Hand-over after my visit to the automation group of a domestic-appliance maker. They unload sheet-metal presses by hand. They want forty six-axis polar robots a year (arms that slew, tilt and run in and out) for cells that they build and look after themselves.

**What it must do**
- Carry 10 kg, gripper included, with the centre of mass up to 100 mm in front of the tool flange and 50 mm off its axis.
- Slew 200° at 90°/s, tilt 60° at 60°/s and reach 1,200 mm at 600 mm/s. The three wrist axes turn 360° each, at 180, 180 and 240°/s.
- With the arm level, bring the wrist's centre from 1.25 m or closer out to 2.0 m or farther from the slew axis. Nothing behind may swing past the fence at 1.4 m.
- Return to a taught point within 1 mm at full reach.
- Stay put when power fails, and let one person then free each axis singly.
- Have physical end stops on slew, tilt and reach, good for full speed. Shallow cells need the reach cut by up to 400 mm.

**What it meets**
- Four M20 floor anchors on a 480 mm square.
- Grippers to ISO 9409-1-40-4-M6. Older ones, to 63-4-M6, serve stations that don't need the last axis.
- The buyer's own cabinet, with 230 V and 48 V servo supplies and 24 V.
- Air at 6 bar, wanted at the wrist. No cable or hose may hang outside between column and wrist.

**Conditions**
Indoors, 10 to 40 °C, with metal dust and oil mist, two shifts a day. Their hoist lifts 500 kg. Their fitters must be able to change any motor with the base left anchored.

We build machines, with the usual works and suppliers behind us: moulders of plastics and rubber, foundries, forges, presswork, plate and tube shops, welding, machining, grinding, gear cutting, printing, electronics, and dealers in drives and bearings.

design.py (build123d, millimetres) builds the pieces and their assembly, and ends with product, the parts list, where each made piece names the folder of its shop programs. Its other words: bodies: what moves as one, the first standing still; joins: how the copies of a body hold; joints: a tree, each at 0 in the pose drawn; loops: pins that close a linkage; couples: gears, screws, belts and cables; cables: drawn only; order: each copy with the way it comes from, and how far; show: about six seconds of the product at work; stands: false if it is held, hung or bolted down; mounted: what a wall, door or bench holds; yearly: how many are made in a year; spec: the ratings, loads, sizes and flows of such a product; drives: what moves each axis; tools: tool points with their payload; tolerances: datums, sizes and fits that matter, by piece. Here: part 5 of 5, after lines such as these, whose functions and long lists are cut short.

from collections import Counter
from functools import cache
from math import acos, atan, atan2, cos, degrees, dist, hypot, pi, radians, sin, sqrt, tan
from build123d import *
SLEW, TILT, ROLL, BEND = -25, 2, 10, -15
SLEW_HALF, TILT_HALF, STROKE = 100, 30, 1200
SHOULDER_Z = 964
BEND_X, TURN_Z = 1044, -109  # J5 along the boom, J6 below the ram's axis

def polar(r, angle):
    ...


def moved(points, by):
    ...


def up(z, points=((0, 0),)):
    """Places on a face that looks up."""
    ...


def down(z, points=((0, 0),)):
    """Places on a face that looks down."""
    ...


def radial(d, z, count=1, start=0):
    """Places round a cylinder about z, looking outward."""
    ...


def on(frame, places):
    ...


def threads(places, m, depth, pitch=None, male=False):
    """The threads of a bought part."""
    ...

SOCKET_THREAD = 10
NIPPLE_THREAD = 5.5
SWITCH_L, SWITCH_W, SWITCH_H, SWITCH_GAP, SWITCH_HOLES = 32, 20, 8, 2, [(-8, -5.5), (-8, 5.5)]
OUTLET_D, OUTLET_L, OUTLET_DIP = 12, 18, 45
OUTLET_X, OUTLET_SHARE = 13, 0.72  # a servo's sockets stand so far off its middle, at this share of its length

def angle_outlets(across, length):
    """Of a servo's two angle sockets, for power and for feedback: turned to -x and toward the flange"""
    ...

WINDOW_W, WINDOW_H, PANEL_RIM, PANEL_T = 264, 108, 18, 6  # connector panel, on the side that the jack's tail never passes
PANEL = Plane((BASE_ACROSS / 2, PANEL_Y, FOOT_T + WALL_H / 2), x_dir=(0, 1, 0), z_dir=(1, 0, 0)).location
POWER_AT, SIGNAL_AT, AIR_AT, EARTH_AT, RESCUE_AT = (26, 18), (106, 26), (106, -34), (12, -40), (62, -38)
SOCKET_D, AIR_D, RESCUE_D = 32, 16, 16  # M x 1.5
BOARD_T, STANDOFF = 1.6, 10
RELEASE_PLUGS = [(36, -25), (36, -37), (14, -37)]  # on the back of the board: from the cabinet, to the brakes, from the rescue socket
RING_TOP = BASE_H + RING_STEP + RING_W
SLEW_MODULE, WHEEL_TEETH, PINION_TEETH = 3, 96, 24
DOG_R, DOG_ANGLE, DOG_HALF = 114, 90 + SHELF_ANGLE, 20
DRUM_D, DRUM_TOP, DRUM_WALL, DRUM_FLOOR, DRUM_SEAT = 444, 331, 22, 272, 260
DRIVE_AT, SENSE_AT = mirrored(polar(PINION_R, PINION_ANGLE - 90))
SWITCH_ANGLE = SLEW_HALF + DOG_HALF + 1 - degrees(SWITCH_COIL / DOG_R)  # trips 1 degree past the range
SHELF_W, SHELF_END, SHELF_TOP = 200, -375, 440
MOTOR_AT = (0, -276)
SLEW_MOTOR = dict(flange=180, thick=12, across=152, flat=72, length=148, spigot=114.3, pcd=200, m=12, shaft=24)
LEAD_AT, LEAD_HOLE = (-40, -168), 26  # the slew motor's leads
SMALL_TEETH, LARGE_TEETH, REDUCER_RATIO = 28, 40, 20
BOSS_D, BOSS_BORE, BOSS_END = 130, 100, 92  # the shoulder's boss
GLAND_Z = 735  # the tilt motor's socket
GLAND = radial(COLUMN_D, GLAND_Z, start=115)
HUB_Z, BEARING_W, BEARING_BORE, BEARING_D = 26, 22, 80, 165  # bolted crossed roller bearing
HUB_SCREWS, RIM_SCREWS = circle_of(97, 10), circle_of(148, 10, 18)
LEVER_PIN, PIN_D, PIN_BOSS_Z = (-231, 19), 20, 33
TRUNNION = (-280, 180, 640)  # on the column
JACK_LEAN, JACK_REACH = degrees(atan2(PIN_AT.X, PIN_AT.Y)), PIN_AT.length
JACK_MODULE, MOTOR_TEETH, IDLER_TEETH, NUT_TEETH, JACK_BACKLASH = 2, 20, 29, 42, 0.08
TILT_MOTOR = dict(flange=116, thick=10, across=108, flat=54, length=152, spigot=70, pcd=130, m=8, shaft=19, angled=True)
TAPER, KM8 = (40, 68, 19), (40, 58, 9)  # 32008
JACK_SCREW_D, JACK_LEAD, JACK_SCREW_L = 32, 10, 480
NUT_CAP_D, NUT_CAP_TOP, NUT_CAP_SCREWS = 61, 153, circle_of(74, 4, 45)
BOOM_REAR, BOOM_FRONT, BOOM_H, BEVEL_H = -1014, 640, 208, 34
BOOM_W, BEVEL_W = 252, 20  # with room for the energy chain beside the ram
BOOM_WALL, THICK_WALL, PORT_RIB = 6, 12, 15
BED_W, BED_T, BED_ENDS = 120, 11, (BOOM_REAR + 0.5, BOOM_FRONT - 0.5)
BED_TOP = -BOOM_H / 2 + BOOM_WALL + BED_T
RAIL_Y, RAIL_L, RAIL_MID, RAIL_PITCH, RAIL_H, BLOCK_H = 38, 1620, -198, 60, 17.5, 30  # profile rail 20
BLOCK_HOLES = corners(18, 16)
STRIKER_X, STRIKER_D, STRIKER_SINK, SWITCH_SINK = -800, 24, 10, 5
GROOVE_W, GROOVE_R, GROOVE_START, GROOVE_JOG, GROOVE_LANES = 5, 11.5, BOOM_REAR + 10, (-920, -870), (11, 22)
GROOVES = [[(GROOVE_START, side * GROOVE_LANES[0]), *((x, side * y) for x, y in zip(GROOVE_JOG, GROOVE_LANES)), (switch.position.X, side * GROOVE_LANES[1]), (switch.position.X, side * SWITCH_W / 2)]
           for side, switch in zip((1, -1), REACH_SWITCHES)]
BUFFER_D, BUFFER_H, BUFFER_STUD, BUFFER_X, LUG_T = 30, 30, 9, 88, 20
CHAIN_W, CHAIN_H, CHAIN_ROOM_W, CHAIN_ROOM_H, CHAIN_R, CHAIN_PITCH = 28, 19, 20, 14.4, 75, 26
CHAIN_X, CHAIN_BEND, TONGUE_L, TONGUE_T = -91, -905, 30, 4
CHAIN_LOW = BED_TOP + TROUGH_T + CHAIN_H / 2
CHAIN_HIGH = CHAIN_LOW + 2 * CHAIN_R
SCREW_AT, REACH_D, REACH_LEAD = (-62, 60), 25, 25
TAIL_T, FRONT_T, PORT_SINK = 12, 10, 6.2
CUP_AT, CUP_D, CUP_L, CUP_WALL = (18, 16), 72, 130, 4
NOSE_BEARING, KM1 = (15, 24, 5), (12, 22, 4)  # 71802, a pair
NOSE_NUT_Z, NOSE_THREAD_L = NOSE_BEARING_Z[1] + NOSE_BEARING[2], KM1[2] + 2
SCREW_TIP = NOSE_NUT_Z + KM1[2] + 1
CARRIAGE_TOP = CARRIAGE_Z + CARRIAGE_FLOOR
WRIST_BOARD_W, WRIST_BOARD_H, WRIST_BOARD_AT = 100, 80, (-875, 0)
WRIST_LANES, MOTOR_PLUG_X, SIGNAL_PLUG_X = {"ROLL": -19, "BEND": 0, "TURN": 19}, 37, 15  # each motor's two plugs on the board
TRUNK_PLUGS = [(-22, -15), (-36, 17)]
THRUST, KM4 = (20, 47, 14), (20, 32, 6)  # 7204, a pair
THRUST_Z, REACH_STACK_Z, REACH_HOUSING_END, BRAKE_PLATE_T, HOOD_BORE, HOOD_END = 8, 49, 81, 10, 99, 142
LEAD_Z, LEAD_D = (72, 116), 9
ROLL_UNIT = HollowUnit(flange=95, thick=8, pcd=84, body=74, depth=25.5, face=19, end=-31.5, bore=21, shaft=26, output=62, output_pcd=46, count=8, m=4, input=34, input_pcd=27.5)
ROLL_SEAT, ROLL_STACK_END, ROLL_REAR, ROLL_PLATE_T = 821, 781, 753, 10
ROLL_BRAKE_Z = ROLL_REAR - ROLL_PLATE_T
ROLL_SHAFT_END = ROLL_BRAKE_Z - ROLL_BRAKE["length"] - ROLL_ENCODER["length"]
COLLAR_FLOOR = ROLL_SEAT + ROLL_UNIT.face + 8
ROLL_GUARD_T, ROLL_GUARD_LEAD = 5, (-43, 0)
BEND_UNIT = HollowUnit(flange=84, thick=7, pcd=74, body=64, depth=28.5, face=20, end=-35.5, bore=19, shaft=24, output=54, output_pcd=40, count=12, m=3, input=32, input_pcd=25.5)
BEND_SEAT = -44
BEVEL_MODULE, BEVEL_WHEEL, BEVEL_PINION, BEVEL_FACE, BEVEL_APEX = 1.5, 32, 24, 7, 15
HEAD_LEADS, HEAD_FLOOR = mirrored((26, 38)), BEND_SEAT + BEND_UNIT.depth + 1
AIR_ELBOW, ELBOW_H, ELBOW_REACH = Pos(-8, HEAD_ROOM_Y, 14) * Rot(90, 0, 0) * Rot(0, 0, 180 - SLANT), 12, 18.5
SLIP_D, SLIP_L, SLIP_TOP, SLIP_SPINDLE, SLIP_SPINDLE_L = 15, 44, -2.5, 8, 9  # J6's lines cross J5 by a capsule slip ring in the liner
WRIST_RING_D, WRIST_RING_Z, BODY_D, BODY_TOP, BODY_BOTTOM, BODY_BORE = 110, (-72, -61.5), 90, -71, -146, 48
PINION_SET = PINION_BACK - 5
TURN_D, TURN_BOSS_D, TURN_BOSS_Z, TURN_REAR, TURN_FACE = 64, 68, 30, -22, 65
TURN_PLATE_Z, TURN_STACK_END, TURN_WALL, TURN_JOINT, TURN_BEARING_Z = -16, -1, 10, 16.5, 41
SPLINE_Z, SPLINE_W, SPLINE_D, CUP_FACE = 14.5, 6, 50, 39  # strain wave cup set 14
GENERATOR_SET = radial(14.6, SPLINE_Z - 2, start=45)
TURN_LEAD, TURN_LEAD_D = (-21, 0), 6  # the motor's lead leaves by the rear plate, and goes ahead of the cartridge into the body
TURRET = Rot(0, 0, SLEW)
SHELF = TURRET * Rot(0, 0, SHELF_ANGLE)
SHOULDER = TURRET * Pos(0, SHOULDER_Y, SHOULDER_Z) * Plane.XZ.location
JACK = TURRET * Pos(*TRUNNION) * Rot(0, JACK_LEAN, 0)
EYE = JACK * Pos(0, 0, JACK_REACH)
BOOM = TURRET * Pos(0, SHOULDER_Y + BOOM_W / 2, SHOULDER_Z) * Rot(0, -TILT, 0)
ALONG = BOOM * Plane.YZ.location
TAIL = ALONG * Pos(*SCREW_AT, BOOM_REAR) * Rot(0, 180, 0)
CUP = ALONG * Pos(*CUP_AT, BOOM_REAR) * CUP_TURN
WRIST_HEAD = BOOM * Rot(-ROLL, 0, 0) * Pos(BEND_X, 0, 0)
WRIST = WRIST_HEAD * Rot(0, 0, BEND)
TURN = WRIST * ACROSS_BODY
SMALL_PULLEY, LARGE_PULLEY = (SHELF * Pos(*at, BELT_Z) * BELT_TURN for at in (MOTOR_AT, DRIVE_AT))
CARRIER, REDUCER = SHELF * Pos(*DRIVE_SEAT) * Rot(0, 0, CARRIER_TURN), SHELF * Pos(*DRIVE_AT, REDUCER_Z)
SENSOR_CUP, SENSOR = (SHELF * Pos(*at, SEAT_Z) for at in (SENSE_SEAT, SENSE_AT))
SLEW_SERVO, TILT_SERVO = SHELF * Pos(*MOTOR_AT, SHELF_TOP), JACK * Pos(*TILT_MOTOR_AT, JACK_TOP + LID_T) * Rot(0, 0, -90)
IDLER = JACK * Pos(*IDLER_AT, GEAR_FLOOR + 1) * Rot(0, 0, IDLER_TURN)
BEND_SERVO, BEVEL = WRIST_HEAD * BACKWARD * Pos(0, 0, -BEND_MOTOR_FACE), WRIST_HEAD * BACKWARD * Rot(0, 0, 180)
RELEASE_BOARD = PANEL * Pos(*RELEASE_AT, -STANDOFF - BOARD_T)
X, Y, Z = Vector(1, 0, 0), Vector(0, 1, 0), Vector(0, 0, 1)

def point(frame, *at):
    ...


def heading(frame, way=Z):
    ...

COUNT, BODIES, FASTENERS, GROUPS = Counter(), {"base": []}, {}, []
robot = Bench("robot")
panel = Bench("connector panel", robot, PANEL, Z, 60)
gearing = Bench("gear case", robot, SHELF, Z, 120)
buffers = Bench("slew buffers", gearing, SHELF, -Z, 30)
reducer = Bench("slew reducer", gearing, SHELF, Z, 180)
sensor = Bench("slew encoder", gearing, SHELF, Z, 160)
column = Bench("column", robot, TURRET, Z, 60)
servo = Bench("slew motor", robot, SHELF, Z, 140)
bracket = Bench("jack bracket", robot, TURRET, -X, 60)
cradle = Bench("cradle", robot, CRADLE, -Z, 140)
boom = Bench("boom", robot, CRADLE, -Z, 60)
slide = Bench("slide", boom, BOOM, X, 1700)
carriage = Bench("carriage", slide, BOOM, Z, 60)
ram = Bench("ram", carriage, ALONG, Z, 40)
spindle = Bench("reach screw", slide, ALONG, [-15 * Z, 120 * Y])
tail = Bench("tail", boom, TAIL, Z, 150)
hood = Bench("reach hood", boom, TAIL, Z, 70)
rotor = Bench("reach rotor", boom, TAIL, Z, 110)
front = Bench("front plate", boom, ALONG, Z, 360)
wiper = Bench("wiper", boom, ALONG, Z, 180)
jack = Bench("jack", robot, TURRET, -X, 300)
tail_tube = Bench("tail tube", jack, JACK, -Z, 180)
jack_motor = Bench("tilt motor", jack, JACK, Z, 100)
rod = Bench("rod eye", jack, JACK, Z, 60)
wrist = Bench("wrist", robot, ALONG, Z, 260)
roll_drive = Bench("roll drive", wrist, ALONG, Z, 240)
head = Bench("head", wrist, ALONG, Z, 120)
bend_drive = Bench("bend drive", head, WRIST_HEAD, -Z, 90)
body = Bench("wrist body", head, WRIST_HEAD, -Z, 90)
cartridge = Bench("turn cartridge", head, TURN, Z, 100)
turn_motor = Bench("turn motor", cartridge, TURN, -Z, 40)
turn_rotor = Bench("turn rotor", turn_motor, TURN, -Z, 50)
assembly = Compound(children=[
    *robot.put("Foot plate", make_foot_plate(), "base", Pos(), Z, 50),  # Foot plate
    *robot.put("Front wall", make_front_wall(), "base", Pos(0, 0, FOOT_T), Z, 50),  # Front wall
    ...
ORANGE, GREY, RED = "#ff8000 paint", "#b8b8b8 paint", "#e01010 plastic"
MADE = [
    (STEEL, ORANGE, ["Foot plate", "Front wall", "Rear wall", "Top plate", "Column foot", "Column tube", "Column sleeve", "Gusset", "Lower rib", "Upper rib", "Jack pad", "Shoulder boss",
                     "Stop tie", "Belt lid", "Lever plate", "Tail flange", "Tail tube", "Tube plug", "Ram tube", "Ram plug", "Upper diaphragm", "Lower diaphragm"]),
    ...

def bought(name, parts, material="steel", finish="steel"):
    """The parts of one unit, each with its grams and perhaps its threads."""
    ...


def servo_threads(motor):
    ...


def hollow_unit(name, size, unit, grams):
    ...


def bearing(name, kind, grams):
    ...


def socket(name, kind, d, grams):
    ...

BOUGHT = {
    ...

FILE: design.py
    **bought("polyurethane buffer 30x30 with M8 stud, 45 J in 15 mm", {"Reach buffer": [38, threads(up(0), 8, BUFFER_STUD, male=True)]}, "TPU", "black plastic"),
    **bought("polyurethane spring tube 70x40x46, 90 Shore A", {"Stop sleeve": [145]}, "TPU", "black plastic"),
    **bought("energy chain 20x14 inside, 28x19 outside, R75, 34 links, with end brackets", {"Energy chain": [250], "Chain end": [6]}, "PA6-GF30", "black plastic"),
    **bought("capsule slip ring 15x44, 24 gold rings of 2 A", {"Slip ring body": [12], "Slip ring rotor": [4]}, "PBT-GF30", "black plastic"),
    **bought("straight cone-headed grease nipple, M6 thread, zinc plated", {"Grease nipple": [3.1, threads(up(0), 6, NIPPLE_THREAD, male=True)]}),
    **bought("silicone boot for a push button, 13 mm hole, IP67", {"Button boot": [0.6]}, "silicone", "black rubber"),
    **bought("polyurethane bumper 54x22x14 with steel insert", {"Bumper": [28]}, "TPU", "#b8b8b8 plastic"),
    **bought("flat inductive proximity switch 24 V, break contact", {"Overtravel switch": [20]}, "PBT-GF30", "yellow plastic"),
    **bought("crossed roller bearing 80x165x22 with mounting holes, sealed", {"Shoulder outer ring": [1479], "Shoulder inner ring": [1121, threads(down(0, HUB_SCREWS), 5, BEARING_W)]}),
    **bought("AC servo motor 230 V 1.5 kW 3000 rpm 4.8 N m, with angle sockets, 24 V brake, batteryless absolute multiturn encoder and thermal protector", {"Tilt motor": [6940, servo_threads(TILT_MOTOR)], "Tilt motor shaft": [160]}, finish=ORANGE),
    **bought("ball screw 32x10 with flange nut, end machined", {"Jack screw": [3000], "Jack nut": [935]}),
    **bought("taper roller bearing 32008", {"Taper bearing cup": [165], "Taper bearing cone": [105]}),
    **bought("lock nut KM8, DIN 981, M40x1.5", {"Lock nut KM8": [85, threads(up(KM8[2]), KM8[0], KM8[2], 1.5)]}),
    **bought("lock nut KM4, DIN 981, M20x1", {"Lock nut KM4": [19, threads(up(KM4[2]), KM4[0], KM4[2], 1)]}),
    **bought("lock nut KM1, DIN 981, M12x1", {"Lock nut KM1": [7, threads(up(KM1[2]), KM1[0], KM1[2], 1)]}),
    **bought("needle bearing HK2012", {"Trunnion needle bearing": [14], "Pinion needle bearing": [14]}),
    **bought("hardened dowel pin 12 m6 x 70, steel, ISO 8734", {"Idler pin": [62]}),
    **bought("hardened dowel pin 20 m6 x 100 with draw thread, steel, ISO 8735", {"Lever pin": [232]}),
    "Washer M10": {"bought": "ISO7089 M10"},
    **bought("needle bearing HK1212", {"Idler needle bearing": [9]}),
    **bought("needle bearing HK2030", {"Eye needle bearing": [35]}),
    **bought("thrust washer AS 1226", {"Thrust washer": [3]}),
    **bought("wiper seal 32x42x5", {"Screw wiper": [6]}, "rubber NBR", "black rubber"),
    **bought("profile rail guide 20, 1620 long, with two blocks", {"Rail": [3580], "Guide block": [300, threads(up(BLOCK_H, BLOCK_HOLES), 5, 7)]}),
    **bought("ball screw 25x25 with flange nut, ends machined", {
        "Reach screw": [6200, threads(up(THRUST_Z + 2 * THRUST[2] + 9), KM4[0], 9, 1, male=True), threads(down(BOOM_REAR - SCREW_TIP), KM1[0], NOSE_THREAD_L, 1, male=True)], "Reach nut": [658]}),
    **bearing("Thrust bearing", "angular contact ball bearing 7204 B", (62, 48)),
    **bearing("Nose bearing", "angular contact ball bearing 71802 AC 2RS, 15x24x5, matched for light preload", (4, 3)),
    **bought("frameless servo motor 85x23, 48 V, 2.3 N m, peak 7.3, with thermal protector", {"Reach stator": [464], "Reach rotor": [191]}, finish="copper"),
    **bought("spring-applied brake 24 V 11 W, 4 N m", {"Reach brake": [597], "Reach brake disc": [53]}, finish="blackened steel"),
    **bought("batteryless absolute multiturn magnetic encoder 76, 5 V, BiSS", {"Reach encoder": [45], "Reach encoder ring": [40]}, "aluminium", "black paint"),
    **bought("felt ring 136x170x8, oiled", {"Felt wiper": [24]}, "felt", "felt"),
    **hollow_unit("Roll", 20, ROLL_UNIT, (938, 276, 120)),
    **bought("frameless servo motor 70x18, 48 V, 1.2 N m, peak 4, with thermal protector", {"Roll stator": [273], "Roll rotor": [113]}, finish="copper"),
    **bearing("Roll bearing", "ball bearing 6808 2Z", (18, 15)),
    **bought("hollow spring-applied brake 24 V 10 W, 1.5 N m", {"Roll brake": [620], "Roll brake disc": [70]}, finish="blackened steel"),
    **bought("hollow batteryless absolute multiturn magnetic encoder 100, 5 V, BiSS", {"Roll encoder": [70], "Roll encoder ring": [60]}, "aluminium", "black paint"),
    **bought("shaft seal 100x120x12", {"Collar seal": [60]}, "rubber NBR", "black rubber"),
    **bought("AC servo motor 48 V 150 W 3000 rpm 0.48 N m, 6000 rpm at most, with 24 V brake, batteryless absolute multiturn encoder and thermal protector", {"Bend motor": [790], "Bend motor shaft": [13]}, finish="black paint"),
    **bought("bevel gear module 1.5, 24 teeth, hardened", {"Bevel pinion": [65, threads(radial(22, PINION_SET, start=180), 4, 7)]}),
    **bought("bevel gear module 1.5, 32 teeth, hardened", {"Bevel wheel": [60]}),
    **hollow_unit("Bend", 17, BEND_UNIT, (680, 200, 90)),

    **bought("strain wave reducer, cup set 14-100", {"Circular spline": [45], "Flexspline": [18], "Wave generator": [27, threads(on(Pos(0, 0, -SPLINE_Z), GENERATOR_SET), 3, 4.3)]}),
    **bearing("Turn bearing", "crossed roller bearing 30x55x10, sealed", (70, 50)),
    **bearing("Shaft bearing", "deep groove ball bearing 686 2Z, 6x13x5", (1.5, 1.2)),
    **bought("frameless servo motor 50x8, 48 V, 0.3 N m, peak 0.9, with thermal protector", {"Turn stator": [84], "Turn rotor": [20]}, finish="copper"),
    **bought("spring-applied brake 24 V 4 W, 0.15 N m", {"Turn brake": [45], "Turn brake disc": [6]}, finish="blackened steel"),
    **bought("batteryless absolute multiturn magnetic encoder 34, 5 V, BiSS", {"Turn encoder": [5], "Turn encoder ring": [4]}, "aluminium", "black paint"),
    **bought("flange socket MIL-DTL-5015 40-10, 500 V, 4 poles of 80 A, 9 of 46 A and 16 of 13 A", {"Power socket": [260]}, "aluminium", "nickel"),
    **bought("flange socket MIL-DTL-38999 25-61, 61 poles, 600 V 7.5 A", {"Signal socket": [70]}, "aluminium", "nickel"),
    **socket("Motor socket", "round panel socket M32, for motor, brake and encoder, 630 V 40 A", SOCKET_D, 110),
    **socket("Rescue socket", "round panel socket M16 with cap, 2 poles, 63 V 12 A", RESCUE_D, 20),
    **socket("Air inlet", "bulkhead air coupling M16, 10 bar", AIR_D, 35),
    **bought("earth stud M6 with nut, lock washer and ring lug", {"Earth stud": [10, threads(up(0), 6, 6, male=True)]}, "brass", "brass"),
    **bought("push-in fitting M5, 4 mm tube, straight, 10 bar", {"Air outlet": [8, threads(up(0), 5, 4, male=True)]}, "brass", "nickel"),
    **bought("push-in elbow M5, 4 mm tube, swivelling, 10 bar", {"Air elbow": [5, threads(up(0), 5, 4, male=True)]}, "brass", "nickel"),
    **{name: entry for d, grams in ((6, 0.1), (9, 0.1), (11, 0.1), (17, 0.2), (26, 1), (40, 1.6))
       for name, entry in bought(f"rubber cable bush for a {d} mm hole", {f"Bush {d}": [grams]}, "rubber CR", "black rubber").items()},
    **bought("hexagon spacer M3x10, male and female", {"Standoff": [2, threads(up(STANDOFF), 3, 6), threads(up(0), 3, 5, male=True)]}, "brass", "nickel"),
}


def joined(how, *pairs):
    return [[*(name if name[-1].isdigit() and "-" in name else name + "-1" for name in pair), how] for pair in pairs]


def hinge(name, parent, frame, moves=None, way=Z, **more):
    return {"name": name, "type": "hinge", "on": parent, "moves": moves or name, "at": point(frame, 0, 0, 0), "axis": heading(frame, way), **more}


def couple(follows, drive, ratio, follower, driver, **more):
    return {"follows": follows, "drive": drive, **({"ratio": ratio} if ratio else {}), "between": [follower + "-1", driver + "-1"], **more}


def drive(joint, fixed, moving, rated, peak, speed):
    return {"joint": joint, "by": [fixed + "-1", moving + "-1"], "rated": rated, "peak": peak, "speed": speed, "brake": True}


WRIST_RATIO, PAYLOAD = 100, 10
JACK_STROKE = [(Vector(*LEVER_PIN).rotate(Axis.Z, tilt) + Vector(-TRUNNION[0], SHOULDER_Z - TRUNNION[2])).length - JACK_REACH for tilt in (TILT_HALF, -TILT_HALF)]

PICK_AND_PLACE = [(-40, -12, 500, 10, 15, 0, 1.2), (-40, -24, 900, 100, 15, 90, 1), (-40, 16, 400, 10, 15, 90, 1.2),
                  (75, 16, 400, 10, -75, -90, 1.5), (75, -18, 1100, -80, -75, -90, 1.4), (0, 0, 0, 0, 0, 0, 2)]


# ---------------------------------------------------------------- harness
def cable(d, *legs, finish="black rubber", radius=None):
    """From legs (link, frame, corner, corner, ...); each corner is a bend of this radius, or of a little over three diameters."""
    way, through = [(link, (frame * Pos(*at)).position) for link, frame, *corner_list in legs for at in corner_list], []
    for k, (link, at) in enumerate(way):
        before, after = at - way[max(k - 1, 0)][1], way[min(k + 1, len(way) - 1)][1] - at
        if before.length and after.length:
            lead = min((radius or 3.3 * d) * tan(radians(before.get_angle(after)) / 2) + 0.5, before.length * (0.98 if k == 1 else 0.49), after.length * (0.98 if k == len(way) - 2 else 0.49))
            points = [(at - before.normalized() * lead, before), (at + after.normalized() * lead, after)]
        else:
            points = [(at, before + after)]
        through += [[link, [round(v, 2) for v in p], [round(v, 4) for v in along.normalized()]] for p, along in points]
    return {"d": d, "finish": finish, "through": through}


SOCKET_BACK, LOOP_R = PANEL_T - SOCKET_THREAD, 45


def from_socket(at, pin, frame, lane):
    """From a socket's back into the base, and up through the slewing ring in a lane beside the axis."""
    x, y = at[0] + pin[0], at[1] + pin[1]
    return ("base", PANEL, (x, y, SOCKET_BACK), (x, y, -90)), ("base", frame, (*lane, point(PANEL, x, y, 0)[2]))


def through_shoulder(lane, along, height):
    return ("turret", TURRET, (*lane, SHOULDER_Z + height), (along, BOSS_END + 20, SHOULDER_Z + height)),


def to_slew_motor(d, at, pin, lane, hole, side):
    level, face = SHELF_TOP + OUTLET_SHARE * SLEW_MOTOR["length"], MOTOR_AT[1] + SLEW_MOTOR["across"] / 2 + 15
    x = LEAD_AT[0] + hole
    return cable(d, *from_socket(at, pin, SHELF, lane),
                 ("turret", SHELF, (*lane, 372), (x, -100, 372), (x, LEAD_AT[1], 372), (x, LEAD_AT[1], 462), (side, face + 34, 490), (side, face + 34, level), (side, face, level)))


def to_tilt_motor(d, pin, socket, out, back):
    """A free loop behind the column, which takes the jack's swing: it runs so far out from the column, and so far back to the motor."""
    outlet = TILT_SERVO * angle_outlets(TILT_MOTOR["across"], TILT_MOTOR["length"])[socket]
    return cable(d, ("turret", TURRET * GLAND[0], (pin, 0, 8), (pin, 0, 8 + out)), ("jack", outlet, (0, 0, OUTLET_L + back), (0, 0, OUTLET_L)), radius=LOOP_R)


def to_reach_motor(d, z, end_r, end_z, side=0):
    end = dist(CUP_AT, SCREW_AT) - end_r
    return cable(d, ("boom", CUP, (-3, 2 * side, TAIL_T + 8), (-3, side, z), (end - 8, side, z), (end, side, end_z)))


def through_chain(d, lane, before, along, height, after, **look):
    """From the shoulder down the boom's near wall, and round the energy chain in a lane beside its middle."""
    x = CHAIN_X + lane
    fixed = cable(d, *before, ("boom", ALONG, (DROP_X, height, along), (DROP_X, height - 20, -110), (x, CHAIN_LOW, -215), (x, CHAIN_LOW, CHAIN_BEND)), **look)
    moving = cable(d, ("boom", ALONG, (x, CHAIN_HIGH, CHAIN_BEND)), *after)
    turn = ["boom", point(ALONG, x, CHAIN_LOW + CHAIN_R, CHAIN_BEND - CHAIN_R), heading(ALONG, Y)]
    return {**fixed, "through": [*fixed["through"], turn, *moving["through"]]}


def from_wrist_board(axis, lane, pin=None):
    """From a motor's plug, or from a pin of its brake's and encoder's, up, forward and into a lane of the ram."""
    x, y, rise = (MOTOR_PLUG_X, WRIST_LANES[axis], 22) if pin is None else (SIGNAL_PLUG_X, WRIST_LANES[axis] + 2 + pin, 30)
    x += WRIST_BOARD_AT[0]
    return "ram", ALONG, (y, PLUG_TOP, x), (y, PLUG_TOP + rise, x), (y, PLUG_TOP + rise, -705), (*lane, -660), (*lane, 500)


def through_head(y, z, lane):
    """From the liner's mouth past the bend motor, and into a lead hole of the head."""
    aside = y * 1.3
    return "head", WRIST_HEAD, (LINER_MOUTH + 2, *lane), (LINER_MOUTH + 17, aside, lane[1]), (LINER_MOUTH + 45, aside, 16), (-76, y, z), (-34, y, z)


def to_bend_motor(d, lane, pin, z):
    return cable(d, from_wrist_board("BEND", lane, pin), ("head", WRIST_HEAD, (LINER_MOUTH, *lane), (LINER_MOUTH + 18, lane[0], z)))


def to_slip_ring(d, lane, pin, side):
    y, z = HEAD_LEADS[1]
    return cable(d, from_wrist_board("TURN", lane, pin), through_head(y, z - 1 + side, lane), ("head", WRIST_HEAD, (side - 3, y, 18), (side, 0, 18), (side, 0, SLIP_TOP + SLIP_SPINDLE_L)))


def from_slip_ring(d, y, *end):
    """A flat lead, down the liner and along the body's slot."""
    return cable(d, ("wrist", WRIST, (-1, y, SLIP_TOP - SLIP_L), (-1, y, BODY_TOP - 3.2), (end[0][0], y, BODY_TOP - 3.2), *((x, y, z) for x, z in end)))


DROP_X, PLUG_TOP, LINER_MOUTH = -BOOM_W / 2 + THICK_WALL + 6, CARRIAGE_TOP + STANDOFF + BOARD_T + 10, COLLAR_FLOOR - BEND_X
TRUNK_END = [sum(pair) / 2 for pair in zip(*moved(TRUNK_PLUGS, WRIST_BOARD_AT))]  # where its cores part for the two plugs
TRUNK_LANE, HOSE_LANE, HOSE_IN_RAM = -3.5, 6, (3, -3.5)
# Supply, all from the cabinet, which holds each rail's fuse. Its stop button brakes the drives to rest and drops the six brake outputs, and a timed safety relay then opens the drives' contactor:
#   230 V drives, 10 A rated and 25 A peak: slew motor, tilt motor; 46 A poles of the power socket, cores of 2.5 mm2, 40 A motor socket.
#   48 V drives, 11 A rated and 30 A peak: reach motor (46 A poles, 2.5 mm2, 40 A motor socket); 7 A and 20 A: roll motor (80 A poles, 1.5 mm2, 23 A plugs on the wrist board);
#     4.5 A and 12 A: bend motor (13 A poles, 0.75 mm2); 3 A and 9 A: turn motor (13 A poles, 0.5 mm2, five rings of the slip ring for each phase).
#   24 V, 5 A, which the stop button leaves on: signal socket; the release board's buttons, the wrist board, the slew encoder (SSI input), the four overtravel switches of J1 and J3 (stop inputs).
#     With the cabinet dead, a 24 V battery on the rescue socket feeds the buttons.
#   24 V brake outputs, six relay contacts (2.6 A in all): signal socket, release board, and then in each motor's cable; each coil is clamped at 27 V, so that it lets go fast.
#   5 V, 0.5 A: signal socket; motor encoders (one input of each drive), all absolute over many turns; the wrist board makes it from 24 V for roll, bend and turn.
#   Air, 6 bar: inlet to the outlet on the head. Earth: power socket to the stud on the panel, and a core in each motor's cable.
CABLES = [
    cable(3, ("base", PANEL, (EARTH_AT[0], POWER_AT[1] - 20, SOCKET_BACK), (EARTH_AT[0], POWER_AT[1] - 20, -28), (*EARTH_AT, -28), (*EARTH_AT, -16)), finish="green plastic"),
    *[cable(4, ("base", PANEL, (*at, SOCKET_BACK), (*at, -depth)), ("base", RELEASE_BOARD, (*plug, STANDOFF + BOARD_T - depth), (*plug, 0)))
      for at, plug, depth in zip(((SIGNAL_AT[0], SIGNAL_AT[1] - 13), (POWER_AT[0] - 20, POWER_AT[1]), RESCUE_AT), RELEASE_PLUGS, (38, 46, 54))],
    to_slew_motor(9, POWER_AT, (-6, -6), (-12, -22), -5, -OUTLET_X),
    to_slew_motor(6, SIGNAL_AT, (-5, -4), (2, -24), 6, OUTLET_X),
    cable(5, *from_socket(SIGNAL_AT, (2, -5), SHELF, (-26, -10)), ("turret", SHELF, (-26, -10, 365), (SENSE_AT[0] + 22, SENSE_AT[1] + 19, 365))),
    *[cable(4, *from_socket(SIGNAL_AT, (side * 4, 5), SHELF, polar(34, 90 + side * SWITCH_ANGLE)),
            ("turret", SHELF, (*polar(34, 90 + side * SWITCH_ANGLE), DRUM_TOP - 4), (*polar(DOG_R - SWITCH_W / 2, 90 + side * SWITCH_ANGLE), DRUM_TOP - 4))) for side in (1, -1)],
    cable(11, *from_socket(POWER_AT, (5, 6), TURRET, (-12, 18)), ("turret", TURRET, (-12, 18, GLAND_Z)), ("turret", TURRET * GLAND[0], (0, 0, -SOCKET_THREAD))),
    to_tilt_motor(7, 4, 0, 55, 80),
    to_tilt_motor(5, -4, 1, 55, 55),
    cable(9, *from_socket(POWER_AT, (-6, 6), TURRET, (4, 6)), *through_shoulder((4, 6), 6, 11),
          ("boom", ALONG, (DROP_X, 11, 6), (DROP_X, -62, -40), (-72, -70, -95), (-71, BED_TOP - BED_T / 2, -160), (-71, BED_TOP - BED_T / 2, BOOM_REAR + 6), (-71, -24, BOOM_REAR + 6),
           (-26, -24, -948), (*CUP_AT, -948), (*CUP_AT, BOOM_REAR - 2))),
    to_reach_motor(7, LEAD_Z[0], 40, LEAD_Z[0]),
    to_reach_motor(3, LEAD_Z[1], 38, LEAD_Z[1], -2),
    to_reach_motor(3, LEAD_Z[1], 38, LEAD_Z[1] + 10, 2),
    *[cable(3.5, ("boom", ALONG, (CUP_AT[0] + side * 5, CUP_AT[1] - 8, BOOM_REAR - 2), (CUP_AT[0] + side * 5, CUP_AT[1] - 8, GROOVE_START),
                  *((y, BED_TOP - SWITCH_SINK + 2, x) for x, y in way))) for side, way in zip((1, -1), GROOVES)],
    through_chain(10, TRUNK_LANE, (*from_socket(POWER_AT, (5, -6), TURRET, (16, 20)), *through_shoulder((16, 20), 7, 1)), 7, 1,
                  [("ram", ALONG, (CHAIN_X + TRUNK_LANE, CHAIN_HIGH, -820), (CHAIN_X, 28, -768), (TRUNK_END[1], 24, -775), (TRUNK_END[1], 24, TRUNK_END[0]), (TRUNK_END[1], PLUG_TOP, TRUNK_END[0]))]),
    through_chain(4, HOSE_LANE, (*from_socket(AIR_AT, (0, 0), TURRET, (24, 4)), *through_shoulder((24, 4), 4, -8)), 4, -8,
                  [("ram", ALONG, (CHAIN_X + HOSE_LANE, CHAIN_HIGH, -832), (CHAIN_X + HOSE_LANE, 38, -815), (-30, 37, -750), (*HOSE_IN_RAM, -660), (*HOSE_IN_RAM, 500)),
                   through_head(HEAD_LEADS[0][0] + 2, HEAD_LEADS[0][1] - 3, HOSE_IN_RAM)[:-1], ("head", WRIST_HEAD * AIR_ELBOW, (ELBOW_REACH + 12, 0, ELBOW_H), (ELBOW_REACH - 15, 0, ELBOW_H))],
                  finish="blue plastic"),
    cable(6, from_wrist_board("ROLL", (0, 15)), ("ram", ALONG, (0, 62.8, 650), (0, 62.8, ROLL_REAR + 7), (0, 36, ROLL_REAR + 7))),
    cable(3, from_wrist_board("ROLL", (-12, 10), 1), ("ram", ALONG, (-44, 44, 650), (-44, 44, ROLL_BRAKE_Z - 11), (-35, 35, ROLL_BRAKE_Z - 11))),
    cable(3, from_wrist_board("ROLL", (-14, 0), -2), ("ram", ALONG, (*ROLL_GUARD_LEAD, 650), (*ROLL_GUARD_LEAD, ROLL_SHAFT_END))),
    to_bend_motor(5, (-0.5, 4.5), None, 10),
    to_bend_motor(3, (4.5, 2), 0, 9),
    to_slip_ring(3.4, (-3.2, -3.5), None, -1.8),
    to_slip_ring(3, (-5, 1), 0, 1.6),
    from_slip_ring(2, 0, (TURN_REAR - 9, TURN_Z - TURN_LEAD[0]), (TURN_PLATE_Z + 1.4, TURN_Z - TURN_LEAD[0])),
    from_slip_ring(2.5, 2.5, (TURN_REAR - 5, TURN_Z + 17)),
    from_slip_ring(2.5, -2.5, (TURN_REAR - 12, TURN_Z + 17)),
]

product = {
    "name": "Six-axis polar robot",
    "yearly": 40,
    "pieces": {**{name: {"folder": name.lower().replace(" ", "_"), "material": material, "finish": finish} for material, finish, names in MADE for name in names}, **BOUGHT, **FASTENERS},
    "bodies": BODIES,
    # All screws, set screws, nipples and lock nuts are set with medium threadlocker, and shims preload the two thrust bearings
    # "glue" is retaining compound on round seats, and epoxy under the stators, rotors and felt
    "joins": [
        *joined("weld", ("Front wall", "Foot plate"), ("Rear wall", "Foot plate"), ("Front wall", "Rear wall"), ("Top plate", "Front wall"), ("Top plate", "Rear wall"),
                ("Column tube", "Column foot"), ("Column sleeve", "Column foot"), ("Column sleeve", "Column tube"), ("Gusset-1", "Column foot"), ("Gusset-2", "Column foot"),
                ("Gusset-1", "Column sleeve"), ("Gusset-2", "Column sleeve"), ("Lower rib", "Column sleeve"), ("Upper rib", "Column tube"), ("Jack pad", "Lower rib"), ("Jack pad", "Upper rib"),
                ("Jack pad", "Column sleeve"), ("Shoulder boss", "Column tube"), ("Stop bar", "Column tube"), ("Stop tie", "Stop bar"), ("Stop tie", "Shoulder boss"),
                *((plate, other) for plate in ("Upper diaphragm", "Lower diaphragm") for other in ("Column tube", "Shoulder boss")),
                ("Bracket cheek-1", "Bracket back"), ("Bracket cheek-2", "Bracket back"),
                ("Tail tube", "Tail flange"), ("Tube plug", "Tail tube"), ("Bulkhead", "Carriage floor"), ("Chain post", "Carriage side-1"), ("Buffer lug", "Carriage side-2"),
                *((f"Carriage side-{k}", other) for k in (1, 2) for other in ("Carriage floor", "Bulkhead"))),
        *joined("press", ("Dowel 8x24-1", "Drum"), ("Dowel 8x24-2", "Drum"), ("Idler pin", "Jack case"), ("Dowel 8x40", "Rod eye"),
                *((f"Dowel 10x24-{k}", seat) for k, seat in enumerate(2 * ["Slew wheel"] + 2 * ["Cradle"], 1)), ("Dowel 10x20-1", "Buffer block"), ("Dowel 10x20-2", "Buffer block"),
                *((f"Dowel 6x20-{k}", "Rail bed") for k in range(1, 5)), ("Dowel 6x24-1", "Bulkhead"), ("Dowel 6x24-2", "Bulkhead"),
                *((f"Button boot-{k}", "Connector panel") for k in range(1, 8)), ("Stop sleeve", "Stop bar"),
                ("Dowel 6x16", "Slew reducer output"), ("Pinion needle bearing", "Pinion carrier"), ("Trunnion needle bearing-1", "Jack case"), ("Trunnion needle bearing-2", "Jack case"),
                ("Idler needle bearing-1", "Idler gear"), ("Idler needle bearing-2", "Idler gear"), ("Eye needle bearing", "Rod eye"), ("Screw wiper", "Nut cap"), ("Collar seal", "Roll housing"),
                ("Nose bearing inner ring", "Reach screw"), ("Bush 9-1", "Reach motor housing"), ("Bush 9-2", "Reach hood"), ("Bush 17", "Roll cable tube"),
                ("Bush 11", "Roll housing"), ("Bush 6", "Turn brake plate"), ("Bush 26", "Column foot"), ("Bush 40", "Boom tube")),
        *joined("glue", ("Reach stator", "Reach motor housing"), ("Reach rotor", "Rotor hub"), ("Roll stator", "Roll housing"), ("Roll rotor", "Roll shaft"), ("Turn stator", "Turn motor housing"),
                ("Turn rotor", "Turn shaft"), ("Felt wiper", "Wiper ring"), ("Reach encoder ring", "Reach screw"), ("Roll encoder ring", "Roll shaft"), ("Turn encoder ring", "Turn shaft"),
                ("Rotor hub", "Reach screw"), ("Roll bearing outer ring", "Roll brake plate"), ("Roll bearing inner ring", "Roll shaft"), ("Roll cable tube", "Collar"), ("Bend cable tube", "Wrist ring"),
                ("Slip ring body", "Bend cable tube"), ("Ram plug", "Ram tube"), ("Grease tube", "Drum")),
    ],
    "joints": [
        hinge("slew", "base", Pos(0, 0, RING_TOP), "turret", range=[-SLEW_HALF - SLEW, SLEW_HALF - SLEW]),
        hinge("tilt", "turret", SHOULDER * Pos(0, 0, HUB_Z), "boom", range=[-TILT_HALF - TILT, TILT_HALF - TILT]),
        {"name": "reach", "type": "slide", "on": "boom", "moves": "ram", "at": point(BOOM, STRIKER_X, 0, BED_TOP), "axis": heading(ALONG), "range": [0, STROKE]},
        hinge("roll", "ram", ALONG * Pos(0, 0, ROLL_SEAT), "head", range=[-180 + ROLL, 180 + ROLL]),
        hinge("bend", "head", WRIST_HEAD * Pos(0, 0, BEND_SEAT), "wrist", range=[-180 - BEND, 180 - BEND]),
        hinge("turn", "wrist", TURN * Pos(0, 0, TURN_BEARING_Z), "flange", range=[-180, 180]),
        hinge("slew pinion", "turret", REDUCER),
        hinge("slew input", "turret", LARGE_PULLEY),
        hinge("slew rotor", "turret", SLEW_SERVO),
        hinge("slew encoder", "turret", SENSOR),
        hinge("jack swing", "turret", JACK, "jack", Y),
        {"name": "jack stroke", "type": "slide", "on": "jack", "moves": "jack screw", "at": point(JACK, 0, 0, NUT_CAP_TOP), "axis": heading(JACK), "range": JACK_STROKE},
        hinge("jack nut", "jack", JACK),
        hinge("jack idler", "jack", IDLER),
        hinge("tilt rotor", "jack", TILT_SERVO),
        hinge("reach screw", "boom", TAIL * Pos(0, 0, THRUST_Z)),
        hinge("roll rotor", "ram", ALONG * Pos(0, 0, ROLL_STACK_END)),
        hinge("bend input", "head", WRIST_HEAD * Pos(0, 0, BEND_SEAT)),
        hinge("bend rotor", "head", BEND_SERVO),
        hinge("turn rotor", "wrist", TURN),
    ],
    "loops": [{"between": ["jack screw", "boom"], "at": point(EYE, 0, 0, 0), "axis": heading(JACK, Y)}],
    "couples": [
        couple("slew pinion", "slew", WHEEL_TEETH / PINION_TEETH, "Slew pinion", "Slew wheel"),
        couple("slew encoder", "slew", WHEEL_TEETH / PINION_TEETH, "Encoder pinion", "Slew wheel"),
        couple("slew input", "slew pinion", REDUCER_RATIO, "Slew reducer input", "Slew reducer output", unit=True),
        couple("slew rotor", "slew input", None, "Small pulley", "Large pulley", belt="Slew belt-1"),
        couple("jack nut", "jack stroke", -360 / JACK_LEAD, "Jack nut", "Jack screw", unit=True),
        couple("jack idler", "jack nut", -NUT_TEETH / IDLER_TEETH, "Idler gear", "Nut gear"),
        couple("tilt rotor", "jack idler", -IDLER_TEETH / MOTOR_TEETH, "Motor gear", "Idler gear"),
        couple("reach screw", "reach", 360 / REACH_LEAD, "Reach screw", "Reach nut", unit=True),
        couple("roll rotor", "roll", -WRIST_RATIO, "Roll unit input", "Roll unit output", unit=True),
        couple("bend input", "bend", -WRIST_RATIO, "Bend unit input", "Bend unit output", unit=True),
        couple("bend rotor", "bend input", BEVEL_WHEEL / BEVEL_PINION, "Bevel pinion", "Bevel wheel"),
        couple("turn rotor", "turn", -WRIST_RATIO, "Wave generator", "Flexspline", unit=True),
    ],
    "drives": [
        drive("slew", "Slew motor", "Slew motor shaft", 640, 900, 90),
        drive("tilt", "Tilt motor", "Tilt motor shaft", 900, 1800, 60),  # at 30 degrees up, where the jack's lever is shortest; level, 1240 rated
        drive("reach", "Reach stator", "Reach rotor", 520, 1500, 600),
        drive("roll", "Roll stator", "Roll rotor", 40, 82, 180),
        drive("bend", "Bend motor", "Bend motor shaft", 22, 54, 180),
        drive("turn", "Turn stator", "Turn rotor", 7.8, 28, 240),
    ],
    "tools": [{"on": "Tool flange-1", "at": point(TURN, 0, 0, TURN_FACE), "payload_kg": PAYLOAD}],
    "tolerances": {"together": [["Drum", "Gear case"]]},
    "cables": CABLES,
    "order": GROUPS + robot.steps,
    "show": [{"move": dict(zip(("slew", "tilt", "reach", "roll", "bend", "turn"), pose)), "seconds": seconds} for *pose, seconds in PICK_AND_PLACE],
    "stands": False,
    "mounted": ["Foot plate-1"],
    "spec": {"grams": 450000, "volts": 230},
}
